**Kick-off: fibre feedthrough for vacuum chambers**

Users of plasma and coating chambers want to watch the light inside with a spectrometer outside. We will make a passive fibre optic feedthrough on a CF40 flange, with a male SMA905 connector on each side. Expect 500 a year. It is a premium product: a leak costs the user far more than the part, but the volume won't carry special tooling.

**It must fit**
- A 304 stainless chamber port, CF40 to ISO 3669: flange 69 to 70 mm across and 12.7 to 13 mm thick, six 6.7 mm holes on 58.7 mm, recess 48.3 mm, knife tip on 41.9 mm and 0.65 mm under the face, 20° flank. The copper gasket is 48.15 x 37 x 2 mm.
- SMA905 mating sleeves: pin 3.17 mm across and 9.81 mm long, thread 1/4-36. Some sleeves have a stop face recessed up to 1.5 mm.
- Patch cables with a 600 µm core, NA 0.22.

**Targets**
- 220 to 1,000 nm, with under 3 dB lost between the two cables.
- Chamber at 1e-9 mbar, atmosphere outside; helium leak below 5e-10 mbar·l/s.
- Repeated bakes at 200 °C. Storage down to 10 °C.
- No adhesive, polymer, plating or closed pocket on the vacuum side.
- Connectors done up by hand, up to 0.3 N·m, with at least three turns of thread engaged. Their loose parts must stay on the unit.
- With covers off, at most 32 mm beyond the air face and 40 mm beyond the sealing face.
- Covers for both tips in storage, at least 0.5 mm clear of the optical face.

**Means**
We have CNC turning and milling, grinding, sheet metal work, laser and arc welding, furnaces, optical polishing and a leak-test bench. Our suppliers cast, forge, mould, form springs, plate, and work glass and ceramics.

**Design reasoning**

The flange and the connectors are fixed by standards, so the work lies between them: getting light through the wall without a leak, and keeping it so when everything grows in a bake. The mechanical loads are small. The atmosphere presses on the knife circle with π/4 × 41.9² × 0.101 = 140 N. A nut done up to 0.3 N·m pulls about 0.3 / (0.2 × 0.00635) = 240 N. The hard load is 180 K of heating, from 20 to 200 °C, on silica that hardly expands.

**One fibre or a window**

A window between two fibres would keep the seal away from the optics. But light at NA 0.22 spreads at 8.7° in silica, so a 1 mm window turns the 0.6 mm spot into one of 0.9 mm. If that spot is evenly lit, the next core catches 44%, a loss of 3.6 dB before any reflection. That fails the 3 dB target, and lenses would add parts to align. I run one unbroken fibre from tip to tip: high-OH silica for the ultraviolet, 600 µm core, 660 µm cladding, polyimide coat of 710 µm, bought in.

The fibre is sealed in the vacuum-side connector. Epoxy is ruled out there, so I use glass, melted between the bare fibre and a steel ferrule. The steel should shrink more than the glass, to squeeze it. Stainless 430 expands 10.5 ppm/K, a ceramic-filled solder glass about 4.7 and silica 0.5, so each layer shrinks onto the next. The fibre bore is 0.7 and only 1 mm long at the tip. Behind it a 1.5 mm bore holds the glass, which reaches 4 mm from the face. The preform is a ring of 1.46 by 0.7 by 3.2, or 4.1 mm³, the volume of that room with the fibre in it. Filling the bore right to the face leaves no crevice towards the vacuum.

**A fibre fixed at both ends**

The air tip must hold the fibre too, or its polished face would move in the bake. Epoxy is allowed there, in a guide 4 mm long. That leaves 67.1 mm of fibre between two anchors. At 200 °C, 430 outgrows it by 67.1 × 10 ppm × 180 = 0.12 mm. A straight fibre would be stretched to about 130 MPa and pull 44 N on hot epoxy. So I build it in with 0.13 mm of slack. It bows 1.76 mm off the axis when cold and is almost straight at 200 °C. As a margin I design for 5 to 250 °C and for 1.3e-10 mbar. At 250 °C the steel outgrows the slack by 67.1 × 10 ppm × 230 − 0.13 = 0.024 mm, and the fibre pulls only 9 N. The cold bend has a radius of 130 mm, and its skin sees 72,000 × 0.33 / 130 = 183 MPa, about a quarter of the 690 MPa proof stress. That stress lasts as long as the unit is cold, so static fatigue has still to be worked out from the fibre maker's data.

This settles two other choices. A 304 tube would outgrow the fibre by 0.20 mm. That much slack bows 2.2 mm, and the fibre would rub in the 4.6 mm bore. And a short unit, with the connectors set straight on the flange's two faces, leaves only 35 mm free. It needs 0.07 mm of slack and bends the fibre to about 280 MPa, 41% of proof. I use most of the length that the brief allows: a shell reaching 12.5 mm out on the air side and 32 mm from the air face towards the chamber.

**Two steels in one wall**

The flange should grow with the chamber, so it is 304. In 430 its knife edge would creep 0.026 mm across the copper at every bake. The mismatch moves to the shell, where the radius is only 3.25 mm and the difference 0.004 mm. There a groove 3 wide and 2.5 deep leaves a lip 0.85 mm thick, close to the shell's 0.94 mm wall. The two are laser welded at the vacuum face, so the gap in the bore opens to air. The shell's collar stands 0.05 mm off the air face, because the flange also thickens more than the shell.

Both ferrules are 430, piloted in reamed seats and laser welded all round. Each weld lies over 11 mm from the glass or epoxy. The shell's inside stays at room pressure through a 1 mm side hole, which also lets helium reach the back of the seal.

**Nuts that stay on**

Each ferrule carries a 304 nut on a 5.65 mm journal, held by a C-clip of 301 spring steel, 0.4 by 0.6 mm, that sits partly in a groove of each. With a fixed thread, a sleeve already tight on its cable would have to be turned cable and all; a flange on the ferrule would need the nut fitted before welding. The clip overlaps the ferrule's groove wall by 0.175 mm over 320°, which is 2.7 mm², so 240 N presses at 90 MPa. With a plain sleeve on the shoulder, 3.2 mm of thread overlaps. Behind the shoulder the ferrule is slimmed to 4.55 mm for 2 mm, which gives room for a recessed sleeve.

The dust caps are nickel-plated brass C360. They screw into the nuts and never enter the chamber. Their bore is 11 mm deep over a 9.81 mm pin.

**Making and assembling 500 a year**

The steel and brass pieces, except the clips, are turned from bar. Casting or moulding would need tools that 500 units don't pay for, and would risk pores in the vacuum wall. The flange's recess, knife tip and flank are turned in one chucking; its bolt holes, weld groove and leak-test slots are milled. The ferrules want pin and fibre bore true to each other. The clips are bent from flat wire.

1. Weld the shell into the flange over a 0.05 shim.
2. Melt the bead round the fibre in the vacuum ferrule, anneal and leak test.
3. Thread the fibre through the shell and weld that ferrule.
4. Slide the air ferrule over the fibre against a 0.13 shim, lock it with an M1.6 screw through the shell, and cure the epoxy with a tip heater. Pull the shim, push the ferrule home so that the fibre bows, lock it, weld it and take the screw out.
5. Polish both tips. Snap in the clips, push on the nuts, bake, test and cap.

**Check against the brief**

The CF40 sizes are met but for one: 69.3 across, six 6.7 holes on 58.7, recess 48.3, and the knife tip on 41.9, 0.65 deep, with a 20° flank. The thickness is missed: 12.7 is the least allowed, and the general tolerance of ±0.2 lets it fall to 12.5, so the drawing must call for 12.7 to 13. The SMA905 pin, 3.17 by 9.81, and the 1/4-36 thread are met, and the fibre's 600 µm core and NA 0.22 match the cables'. Reach is met: 27.8 mm of 32 on the air side and 34.6 mm of 40 on the vacuum side. With 4.3 turns after the nut's mouth chamfer, thread engagement is met for sleeves whose own end chamfer is up to 0.9 mm long: (3.2 − 0.15 − 0.9) / 0.706 = 3.05 turns. A longer one leaves less than three turns. This is why both nuts are 7.5 mm long: at 7 mm, the sleeve's chamfer could be only 0.4 mm. The chamfers in use must be measured before release, and the nuts lengthened if one is over 0.9 mm; with 0.03 mm to spare, the lengths behind that sum also need closer tolerances. A sleeve recessed by 1.5 mm needs 4.7 mm of free thread, to be checked on the sleeves in use. Sleeves recessed by 1.5 mm fit if the recess is wider than 4.55 mm, to be measured on the same sleeves. Both nuts are captive, with 0.3 mm of end float. The 0.3 N·m torque is met: 90 MPa on the groove walls is under half the 205 MPa yield of soft 304 or 430. A fitted cap clears the tip by 1.19 mm, against the 0.5 mm asked. On the vacuum side there is only bare stainless steel, glass and silica. The nut vents through its thread and the clip's gap, so that target is met.

Loss from 220 to 1,000 nm is to be tested. Two end faces cost 0.3 dB. Bore error and the fibre's play in the bore can add up to an offset of 0.045 mm, which costs 2 × 0.045 / (π × 0.3) = 10%, or 0.4 dB a joint. That makes about 1.2 dB, plus what the sleeves and cables add. Leak rate, service at 1e-9 mbar and repeated bakes are also to be tested. Cost is not worked out.

The glass is the weakest point. Ordinary borosilicate 3.3, which the parts list still names and must drop, flows far too hot for the polyimide 1.5 mm away, so the seal depends on a low-melting grade that sets near 320 °C, and its data must be proven on first articles. Its free ends will be in tension, and the rear one may craze; the squeezed length between must stop any crack, which a stress sum has yet to show. The fibre's room is tight as well: at 10 °C, with 0.01 mm too much slack, it clears the stem's bore by about 0.04 mm. Play in the guides and pilots can use that up, so storage at 10 °C is to be tested, for the fibre as for the glass seal. Before that, the plays must be added up, and the stem's bore widened if the fibre can touch it. The vacuum nut runs dry, steel on steel, so it must stay finger tight. If it seizes in the bake tests, it must change to a steel that doesn't gall. Nothing inside can be repaired, and a nicked knife edge scraps the unit.

design.py (build123d, millimetres) builds the pieces and their assembly, and ends with product, the parts list, where each made piece names the folder of its shop programs. Its other words: bodies: what moves as one, the first standing still; joins: how the copies of a body hold; joints: a tree, each at 0 in the pose drawn; flexible: thin and springy; stops: copies that meet at the end of a range; order: each copy with the way it comes from, and how far; show: about six seconds of the product at work; beside: lies by the product; part_of: the larger machine; yearly: how many are made in a year; spec: the ratings, loads, sizes and flows of such a product; tolerances: datums, sizes and fits that matter, by piece.

FILE: design.py
"""CF40 vacuum feedthrough for one 600 um fibre, with a male SMA905 connector on each side."""
from math import pi, radians, sin, sqrt, tan

from build123d import *


# Flange: fixed CF40 (DN40CF, ISO 3669) in the 2.73 inch pattern
FLANGE_D, FLANGE_T, RIM_CHAMFER = 69.3, 12.7, 0.6
RIM_GROOVE_Z, RIM_GROOVE_W, RIM_GROOVE_DEPTH = FLANGE_T / 2, 1.2, 0.4
BOLTS, BOLT_CIRCLE, BOLT_HOLE_D, BOLT_START, BOLT_CHAMFER = 6, 58.7, 6.7, 30, 0.15
RECESS_D, FLOOR_DEPTH = 48.3, 1.2  # seat of the copper gasket
KNIFE_D, KNIFE_DEPTH, KNIFE_LAND, KNIFE_FLANK, KNIFE_BACK = 41.9, 0.65, 0.1, 20, 70
ROOT_R = 0.75  # where the hidden flank meets the wall, clear of the gasket
LEAK_W, LEAK_DEPTH = 1.5, 0.8  # two grooves lead helium to the gasket
LIP_D, LIP_H, MOAT_W = 8.2, 2.5, 3  # a ring groove leaves a thin weld lip, which gives as the flange outgrows the shell
FLANGE_BORE = 6.5
FLOOR_Z, KNIFE_Z = FLANGE_T - FLOOR_DEPTH, FLANGE_T - KNIFE_DEPTH
ROOT_Z = KNIFE_Z - (RECESS_D - KNIFE_D) / 2 * tan(radians(KNIFE_FLANK))
LAND_D = KNIFE_D - 2 * KNIFE_LAND
FLOOR_D = LAND_D - 2 * (KNIFE_Z - FLOOR_Z) / tan(radians(KNIFE_BACK))

# Shell: its bore stays at room pressure
WELD_PLAY, LEAD_IN, EDGE, DRILL_POINT = 0.03, 0.3, 0.15, 140
STEM_D, STEM_L = 6, 12.5
BARREL_D, BARREL_L = FLANGE_BORE - WELD_PLAY, 32  # through the flange and into the chamber
STEM_BORE, BARREL_BORE = 3.8, 4.6  # room for the fibre's bow
AIR_SEAT_D, VACUUM_SEAT_D, SEAT_L = 4, 4.8, 6  # reamed for the ferrules' pilots
COLLAR_D, COLLAR_H, COLLAR_ROUND, COLLAR_BLEND = 7.6, 0.8, 0.4, 0.25
COLLAR_GAP = 0.05  # shimmed for welding, so that the flange can thicken in a bake
PORT_ANGLE = 32  # of both side holes, from the top; they lie outside the vacuum wall
VENT_D, VENT_Z = 1, 3.7
PORT_D, PORT_PITCH, PORT_Z, PORT_SINK = 1.6, 0.35, 8.7, 1.85  # M1.6: a screw holds the air ferrule until it is welded

# Ferrules: SMA905 (IEC 61754-22)
PIN_D, PIN_L, PIN_CHAMFER = 3.17, 9.81, 0.4
THREAD_D, THREAD_PITCH, THREAD_CORE = 6.35, 25.4 / 36, 5.7  # 1/4-36 UNS
BODY_D, BODY_L = 4.55, 4.5  # the shoulder that the mating sleeve stops on
SLEEVE_ROOM = 2  # behind the shoulder, for a sleeve with a recessed mouth
AIR_PILOT_L, VACUUM_PILOT_L, FOOT_L = 5.5, 2.5, 1
FIBRE_BORE = 0.7
AIR_GUIDE_L, VACUUM_GUIDE_L = 4, 1  # the fibre bore in each tip, filled with epoxy and with glass
RELIEF_D, FUNNEL, ENTRY_D, ENTRY_Z = 1.5, 118, 2.8, 3.5  # it widens in two steps behind the guide
SHOULDER_Z = FOOT_L + BODY_L
TIP_Z = SHOULDER_Z + PIN_L
AIR_FERRULE = (STEM_D, AIR_SEAT_D - WELD_PLAY, AIR_PILOT_L, AIR_GUIDE_L)
VACUUM_FERRULE = (BARREL_D, VACUUM_SEAT_D - WELD_PLAY, VACUUM_PILOT_L, VACUUM_GUIDE_L)

# Seal: solder glass of 4.7 ppm/K that sets at 320 C; the 430 pin, 10.5 ppm/K, keeps it in compression from 5 to 250 C
BEAD_D, BEAD_BORE, BEAD_L = 1.46, 0.7, 3.2  # the preform, 4.1 mm3
BEAD_Z = VACUUM_GUIDE_L + (BEAD_D - FIBRE_BORE) / 2 / tan(radians(FUNNEL / 2))
SEAL_L = 4  # melted, it fills the guide, the funnel and the relief bore this far from the tip

# Fibre: fast in both tips. From 20 to 250 C the steel outgrows it by 0.15, nearly all of which its bow takes up
FIBRE_D = 0.66
COAT_D, STRIP_L = 0.71, 5.5  # polyimide, stripped at both ends
SLACK = 0.13  # the air ferrule stands off by this while a tip heater cures its epoxy, and is then pushed home
FIBRE_L = STEM_L + BARREL_L + 2 * TIP_Z
SPAN = FIBRE_L - SEAL_L - AIR_GUIDE_L
BOW = sqrt(4 * SPAN * SLACK / pi ** 2 - FIBRE_D ** 2)  # bends it to a radius of 130

# Coupling nut and its clip
NUT_D, NUT_L, NOSE_D, NOSE_L, KNURL_CHAMFER = 7.9, 7.5, 7.5, 2.5, 0.2
KNURL_TEETH, KNURL_ROWS, KNURL_H = 32, 6, 0.09
NUT_BORE, NUT_LIP, NUT_THREAD_L, NUT_FLOAT = THREAD_CORE, 1, 5.3, 0.2
NUT_LEAD, NUT_GROOVE_D = 0.5, 6.1  # the lead-in closes the clip, which springs out into the groove
CLIP_T, CLIP_W, CLIP_ARC = 0.4, 0.6, 320  # flat spring wire
JOURNAL_D, JOURNAL_Z = NUT_BORE - 0.05, SHOULDER_Z - SLEEVE_ROOM  # the nut turns on this part of the ferrule
GROOVE_D, GROOVE_W = 4.8, 0.7  # in the journal, deep enough for the closed clip
NUT_GROOVE_W = CLIP_W + NUT_FLOAT
ENGAGED_L = FOOT_L + NUT_L + NUT_FLOAT - SHOULDER_Z  # thread in the nut when a sleeve or cap meets the shoulder
CLIP_R = (NUT_GROOVE_D - CLIP_T) / 2
CLIP_Z = FOOT_L + NUT_LIP + NUT_FLOAT + CLIP_W / 2
GROOVE_Z = CLIP_Z + CLIP_W / 2 - GROOVE_W

# Dust cap
CAP_D, CAP_L, CAP_THREAD_L, CAP_EDGE = THREAD_D, 17, 3.5, 0.3
NECK_D, NECK_L, THREAD_CHAMFER = 4.6, 2, 0.5
CAP_BORE, CAP_DEPTH = 3.3, 11  # clears the pin and the fibre's face


def point(d, angle=DRILL_POINT):
    """Height of the cone that a drill leaves."""
    return d / 2 / tan(radians(angle / 2))


def half(*corners):
    """Corners of a turned section, given as diameter and height."""
    return [(d / 2, z) for d, z in corners]


def rims(part, d, *heights):
    """The circular edges of one diameter at these heights."""
    return [e for e in part.edges().filter_by(GeomType.CIRCLE)
            if abs(2 * e.radius - d) < 0.001 and any(abs(e.arc_center.Z - z) < 0.001 for z in heights)]


def make_flange():
    """Air face on z = 0, sealing face up."""
    with BuildPart() as flange:
        with BuildSketch(Plane.XZ):
            Polygon(*half((FLANGE_BORE, 0), (FLANGE_D, 0), (FLANGE_D, RIM_GROOVE_Z - RIM_GROOVE_W / 2),
                          (FLANGE_D - 2 * RIM_GROOVE_DEPTH, RIM_GROOVE_Z), (FLANGE_D, RIM_GROOVE_Z + RIM_GROOVE_W / 2),
                          (FLANGE_D, FLANGE_T), (RECESS_D, FLANGE_T), (RECESS_D, ROOT_Z), (KNIFE_D, KNIFE_Z),
                          (LAND_D, KNIFE_Z), (FLOOR_D, FLOOR_Z), (FLANGE_BORE, FLOOR_Z)), align=None)
            with Locations((LIP_D / 2, FLOOR_Z - LIP_H)):
                Rectangle(MOAT_W, LIP_H, align=Align.MIN, mode=Mode.SUBTRACT)
        revolve(axis=Axis.Z)
        fillet(rims(flange, RECESS_D, ROOT_Z), ROOT_R)
        chamfer(rims(flange, FLANGE_D, 0, FLANGE_T), RIM_CHAMFER)
        chamfer(rims(flange, FLANGE_BORE, 0), LEAD_IN)
        with PolarLocations(BOLT_CIRCLE / 2, BOLTS, BOLT_START):
            Hole(BOLT_HOLE_D / 2)
        chamfer(rims(flange, BOLT_HOLE_D, 0, FLANGE_T), BOLT_CHAMFER)
        with BuildSketch(Plane.XY.offset(FLANGE_T)):
            with PolarLocations((FLANGE_D + RECESS_D) / 4, 2):
                SlotCenterToCenter((FLANGE_D - RECESS_D) / 2, LEAK_W)
        extrude(amount=-LEAK_DEPTH, mode=Mode.SUBTRACT)
    return flange.part


def make_shell():
    """The flange's air face on z = 0, stem up."""
    with BuildPart() as shell:
        with BuildSketch(Plane.XZ):
            Polygon(*half((BARREL_BORE, -BARREL_L), (BARREL_D, -BARREL_L), (BARREL_D, COLLAR_GAP), (COLLAR_D, COLLAR_GAP),
                          (COLLAR_D, COLLAR_H), (STEM_D, COLLAR_H), (STEM_D, STEM_L), (STEM_BORE, STEM_L),
                          (STEM_BORE, point(BARREL_BORE - STEM_BORE)), (BARREL_BORE, 0)), align=None)
        revolve(axis=Axis.Z)
        for end, seat_d in ((Pos(Z=STEM_L), AIR_SEAT_D), (Pos(Z=-BARREL_L) * Rot(X=180), VACUUM_SEAT_D)):
            with Locations(end):
                Hole(seat_d / 2, SEAT_L)
            chamfer(rims(shell, seat_d, end.position.Z), EDGE / 2)
        fillet(rims(shell, COLLAR_D, COLLAR_H), COLLAR_ROUND)
        fillet(rims(shell, STEM_D, COLLAR_H), COLLAR_BLEND)
        with Locations(Plane.YZ.offset(STEM_D / 2)):
            with Locations((0, VENT_Z)):
                Hole(VENT_D / 2, STEM_D / 2)
            with Locations((0, PORT_Z)):
                CounterSinkHole(PORT_D / 2, PORT_SINK / 2, STEM_D / 2, counter_sink_angle=90)
    return shell.part


def ferrule_body(foot_d, pilot_d, pilot_l, guide_l):
    """The foot's weld face on z = 0, tip up."""
    guide_z = TIP_Z - guide_l
    with BuildPart() as ferrule:
        with BuildSketch(Plane.XZ):
            Polygon(*half((ENTRY_D, -pilot_l), (pilot_d, -pilot_l), (pilot_d, 0), (foot_d, 0), (foot_d, FOOT_L),
                          (JOURNAL_D, FOOT_L), (JOURNAL_D, JOURNAL_Z), (BODY_D, JOURNAL_Z), (BODY_D, SHOULDER_Z),
                          (PIN_D, SHOULDER_Z), (PIN_D, TIP_Z), (FIBRE_BORE, TIP_Z), (FIBRE_BORE, guide_z),
                          (RELIEF_D, guide_z - point(RELIEF_D - FIBRE_BORE, FUNNEL)),
                          (RELIEF_D, ENTRY_Z + point(ENTRY_D - RELIEF_D, FUNNEL)), (ENTRY_D, ENTRY_Z)), align=None)
            with Locations((GROOVE_D / 2, GROOVE_Z)):
                Rectangle(JOURNAL_D - GROOVE_D, GROOVE_W, align=Align.MIN, mode=Mode.SUBTRACT)
        revolve(axis=Axis.Z)
        chamfer(rims(ferrule, PIN_D, TIP_Z), PIN_CHAMFER)
        chamfer(rims(ferrule, BODY_D, SHOULDER_Z), EDGE)
        chamfer(rims(ferrule, pilot_d, -pilot_l) + rims(ferrule, JOURNAL_D, JOURNAL_Z), LEAD_IN)
    return ferrule.part


def make_air_ferrule():
    """Its pilot reaches under the tapped hole, and enters the shell before the fibre meets the guide."""
    return ferrule_body(*AIR_FERRULE)


def make_vacuum_ferrule():
    """Its short guide centres the fibre at the face; the glass lies behind it, out of harm's way."""
    return ferrule_body(*VACUUM_FERRULE)


def make_seal_bead():
    """The preform as it goes in, before it is melted"""
    with BuildPart() as bead:
        with BuildSketch():
            Circle(BEAD_D / 2)
            Circle(BEAD_BORE / 2, mode=Mode.SUBTRACT)
        extrude(amount=BEAD_L)
    return bead.part


def make_fibre():
    """Vacuum face on z = 0. It goes in with a pointed stub of 1 at each end, which is lapped off in place."""
    coated = [STRIP_L + (FIBRE_L - 2 * STRIP_L) * n / 12 for n in range(13)]
    with BuildPart() as fibre:
        with BuildLine(Plane.XZ) as path:
            Spline([(BOW * sin(pi * (z - SEAL_L) / SPAN) ** 2, z) for z in coated], tangents=[(0, 1), (0, 1)])
        with BuildSketch(Plane(path.line @ 0)):
            Circle(COAT_D / 2)
        sweep()
        with BuildSketch(Plane.XY, Plane.XY.offset(FIBRE_L - STRIP_L)):
            Circle(FIBRE_D / 2)
        extrude(amount=STRIP_L)
    return fibre.part


def make_coupling_nut():
    """Back on z = 0, mouth up; the grip has a diamond knurl."""
    nose_z, thread_z, root_d = NUT_L - NOSE_L, NUT_L - NUT_THREAD_L, NUT_D - 2 * KNURL_H
    long, wide = (nose_z - 2 * KNURL_CHAMFER) / (KNURL_ROWS + 1), pi * root_d / KNURL_TEETH / 2
    with BuildPart() as diamond:
        with BuildSketch(Plane.YZ.offset((root_d - KNURL_H) / 2)):
            Polygon((wide, 0), (0, long), (-wide, 0), (0, -long))
            offset(amount=-KNURL_H / 4)
        extrude(amount=1.5 * KNURL_H, taper=30)
    with BuildPart() as nut:
        with BuildSketch(Plane.XZ):
            Polygon(*half((NUT_BORE, 0), (root_d, 0), (root_d, nose_z - (root_d - NOSE_D) / 2), (NOSE_D, nose_z),
                          (NOSE_D, NUT_L), (THREAD_D, NUT_L), (THREAD_D, thread_z), (NUT_BORE, thread_z)), align=None)
            with Locations((0, NUT_LIP)):
                Rectangle(NUT_GROOVE_D / 2, NUT_GROOVE_W, align=Align.MIN, mode=Mode.SUBTRACT)
        revolve(axis=Axis.Z)
        chamfer(rims(nut, root_d, 0), KNURL_CHAMFER - KNURL_H)
        chamfer(rims(nut, NOSE_D, NUT_L) + rims(nut, THREAD_D, NUT_L), EDGE)
        chamfer(rims(nut, NUT_BORE, 0), NUT_LEAD)
        with Locations([Pos(Z=KNURL_CHAMFER + (row + 1) * long) * Rot(Z=(tooth + row / 2) * 360 / KNURL_TEETH)
                        for row in range(KNURL_ROWS) for tooth in range(KNURL_TEETH)]):
            add(diamond.part)
    return nut.part


def make_retaining_clip():
    with BuildPart() as clip:
        with BuildSketch(Plane.XZ):
            with Locations((CLIP_R, 0)):
                Rectangle(CLIP_T, CLIP_W)
        revolve(axis=Axis.Z, revolution_arc=CLIP_ARC)
    return clip.part


def make_dust_cap():
    """Mouth on z = 0, closed end up."""
    grip_z = CAP_THREAD_L + NECK_L
    with BuildPart() as cap:
        with BuildSketch(Plane.XZ):
            Polygon(*half((CAP_BORE, 0), (THREAD_D, 0), (THREAD_D, CAP_THREAD_L), (NECK_D, CAP_THREAD_L), (NECK_D, grip_z),
                          (CAP_D, grip_z), (CAP_D, CAP_L), (0, CAP_L), (0, CAP_DEPTH + point(CAP_BORE)),
                          (CAP_BORE, CAP_DEPTH)), align=None)
        revolve(axis=Axis.Z)
        chamfer(rims(cap, THREAD_D, 0, CAP_THREAD_L), THREAD_CHAMFER)
        chamfer(rims(cap, CAP_D, grip_z) + rims(cap, CAP_BORE, 0), EDGE)
        fillet(rims(cap, CAP_D, CAP_L), CAP_EDGE)
    return cap.part


AXIS_Z = FLANGE_D / 2
AIR = Location((0, 0, AXIS_Z), (90, 0, 0))
VACUUM = Location((0, 0, AXIS_Z), (-90, 0, 0))
AIR_END, VACUUM_END = AIR * Pos(Z=STEM_L), VACUUM * Pos(Z=BARREL_L)
VACUUM_TIP = VACUUM_END * Pos(Z=TIP_Z) * Rot(X=180)

if __name__ == "__main__":
    nut, clip, cap = make_coupling_nut(), make_retaining_clip(), make_dust_cap()
    assembly = Compound(children=[
        VACUUM * make_flange(),  # Flange-1
        AIR * Rot(Z=90 + PORT_ANGLE) * make_shell(),  # Shell-1
        AIR_END * make_air_ferrule(),  # Air ferrule-1
        VACUUM_END * make_vacuum_ferrule(),  # Vacuum ferrule-1
        VACUUM_TIP * Pos(Z=BEAD_Z) * make_seal_bead(),  # Seal bead-1
        VACUUM_TIP * Rot(Z=-90) * make_fibre(),  # Fibre-1
        *[end * Pos(Z=FOOT_L) * nut for end in (AIR_END, VACUUM_END)],  # Coupling nut
        *[end * Pos(Z=CLIP_Z) * clip for end in (AIR_END, VACUUM_END)],  # Retaining clip
        Location((23, -10, 0)) * cap,  # Dust cap-1
        Location((32, -19, THREAD_D / 2), (0, 0, 21)) * Rot(Y=-90) * cap,  # Dust cap-2
    ])

STEEL = {"material": "stainless steel 304", "finish": "stainless steel"}
FERRITIC = {**STEEL, "material": "stainless steel 430"}  # bright-drawn glass-sealing grade 430Ti
SIDES = [("air nut", 1, "Air ferrule-1", -1, STEM_L), ("vacuum nut", 2, "Vacuum ferrule-1", 1, BARREL_L)]
product = {
    "name": "CF40 fibre optic vacuum feedthrough, SMA905",
    "yearly": 500,
    "pieces": {
        "Flange": {"folder": "flange", **STEEL},
        "Shell": {"folder": "shell", **FERRITIC, "threads": [
            {"male": False, "d": PORT_D, "pitch": PORT_PITCH, "from": [STEM_D / 2, 0, PORT_Z], "to": [AIR_SEAT_D / 2, 0, PORT_Z]}]},
        "Air ferrule": {"folder": "air_ferrule", **FERRITIC},
        "Vacuum ferrule": {"folder": "vacuum_ferrule", **FERRITIC},
        "Seal bead": {"folder": "seal_bead", "material": "borosilicate glass 3.3", "finish": "clear"},
        "Fibre": {"bought": "optical fibre, high-OH silica, core 600 um, cladding 660 um, polyimide coat 710 um, NA 0.22, proof 690 MPa",
                  "material": "quartz glass", "finish": "clear", "grams": 0.06},
        "Coupling nut": {"folder": "coupling_nut", **STEEL, "threads": [
            {"male": False, "d": THREAD_D, "pitch": THREAD_PITCH, "from": [0, 0, NUT_L], "to": [0, 0, NUT_L - NUT_THREAD_L]}]},
        "Retaining clip": {"folder": "retaining_clip", "material": "stainless spring steel 301", "finish": "stainless steel", "flexible": True},
        "Dust cap": {"folder": "dust_cap", "material": "brass C360", "finish": "nickel", "threads": [
            {"male": True, "d": THREAD_D, "pitch": THREAD_PITCH, "from": [0, 0, 0], "to": [0, 0, CAP_THREAD_L]}]},
    },
    # each clip presses lightly into its nut and may turn with it
    "bodies": {"frame": [], **{name: [f"Coupling nut-{n}"] for name, n, *_ in SIDES}},
    "joins": [
        ["Shell-1", "Flange-1", "weld"],  # laser, 0.5 deep, all round at the lip
        *[[ferrule, "Shell-1", "weld"] for _, _, ferrule, *_ in SIDES],  # laser, 0.5 deep, butt seam all round
        ["Seal bead-1", "Vacuum ferrule-1", "solder"], ["Seal bead-1", "Fibre-1", "solder"],  # glass soldering: only the bead melts
        ["Fibre-1", "Air ferrule-1", "glue"],  # connector epoxy rated for 300 C fills the guide, on the air side of the seal
        *[[f"Retaining clip-{n}", ferrule, "snap"] for _, n, ferrule, *_ in SIDES],
    ],
    # the clip's play in the ferrule lets a nut go 0.1 further back
    "joints": [{"name": name, "type": "turn-slide", "on": "frame", "moves": name, "at": [0, way * (end + FOOT_L), AXIS_Z],
                "axis": [0, way, 0], "range": [0, NUT_FLOAT]} for name, _, _, way, end in SIDES],
    "stops": [{"joint": f"{name}.slide", "at": at, "between": [f"Coupling nut-{n}", f"Retaining clip-{n}"]}
              for name, n, *_ in SIDES for at in (0, NUT_FLOAT)],
    "order": [
        {"put": ["Flange-1"]},
        {"put": ["Shell-1"], "from": [0, -1, 0], "travel": 20},
        {"group": "sealed ferrule", "steps": [
            {"put": ["Fibre-1"]},
            {"put": ["Seal bead-1"], "from": [0, 1, 0], "travel": 10},
            {"put": ["Vacuum ferrule-1"], "from": [0, 1, 0], "travel": 25}]},
        {"put": ["@sealed ferrule"], "from": [0, 1, 0], "travel": 65},
        {"put": ["Air ferrule-1"], "from": [0, -1, 0], "travel": 25},
        *[{"put": [f"{piece}-{n}"], "from": [0, way, 0], "travel": 20}
          for _, n, _, way, _ in SIDES for piece in ("Retaining clip", "Coupling nut")],
        {"put": ["Dust cap-1", "Dust cap-2"], "from": [0, 0, 1], "travel": 80},
    ],
    "show": [{"move": {f"{name}.slide": slide, f"{name}.turn": turn}, "seconds": 1.5}
             for slide, turn in ((NUT_FLOAT, round(360 * ENGAGED_L / THREAD_PITCH)), (0, 0)) for name, *_ in SIDES],
    "beside": ["Dust cap-1", "Dust cap-2"], "part_of": "vacuum chamber",
    "tolerances": {
        "Flange": {"general": "ISO 2768-mK", "datums": [[0, FLANGE_D / 2 - 1, FLANGE_T], [0, RECESS_D / 2, KNIFE_Z]], "features": [
            {"at": [0, RECESS_D / 2, KNIFE_Z], "size": "H9"}, {"at": [0, FLANGE_BORE / 2, FLANGE_T / 2], "size": "H7"},
            {"at": [0, (KNIFE_D + LAND_D) / 4, KNIFE_Z], "place": 0.05, "ra": 0.8}]},  # the flank as smooth, the tip's circle within 0.1
        "Shell": {"general": "ISO 2768-fH", "features": [
            {"at": [BARREL_D / 2, 0, -FLOOR_Z], "size": "h7"}, {"at": [0, AIR_SEAT_D / 2, STEM_L - 1], "size": "H7"},
            {"at": [0, VACUUM_SEAT_D / 2, 1 - BARREL_L], "size": "H7"}]},
        **{ferrule: {"general": "ISO 2768-fH", "datums": [[(PIN_D + BODY_D) / 4, 0, SHOULDER_Z], [PIN_D / 2, 0, TIP_Z - PIN_L / 2]], "features": [
            {"at": [PIN_D / 2, 0, TIP_Z - PIN_L / 2], "size": "js6", "ra": 0.4}, {"at": [1, 0, TIP_Z], "place": 0.01},
            {"at": [JOURNAL_D / 2, 0, FOOT_L + NUT_LEAD], "size": "h8"}, {"at": [pilot_d / 2, 0, -pilot_l / 2], "size": "h7"},
            {"at": [FIBRE_BORE / 2, 0, TIP_Z - guide_l / 2], "size": [0, 0.02], "position": 0.03}]}
           for ferrule, (_, pilot_d, pilot_l, guide_l) in (("Air ferrule", AIR_FERRULE), ("Vacuum ferrule", VACUUM_FERRULE))},
    },
    "spec": {
        "mates": [["Flange-1", "CF40 flange", [0, FLANGE_T, AXIS_Z], [0, 1, 0]],
                  *[[ferrule, "SMA905 ferrule", [0, way * (end + SHOULDER_Z), AXIS_Z], [0, way, 0]] for _, _, ferrule, way, end in SIDES],
                  ["Coupling nut-1", "1/4-36"], ["Coupling nut-2", "1/4-36"]],
        "vacuum": ["Flange-1", "Shell-1", "Vacuum ferrule-1", "Seal bead-1", "Fibre-1", "Coupling nut-2", "Retaining clip-2"],
        "mbar": 1.3e-10, "bake_c": 250, "celsius": [5, 250], "bar": 1, "grams": 350,
        "loads": [{"on": "Flange-1", "newtons": 140, "way": [0, 1, 0]},  # the atmosphere
                  *[{"joint": f"{name}.slide", "newtons": 240} for name, *_ in SIDES]],  # 0.3 N m of finger torque
    },
}
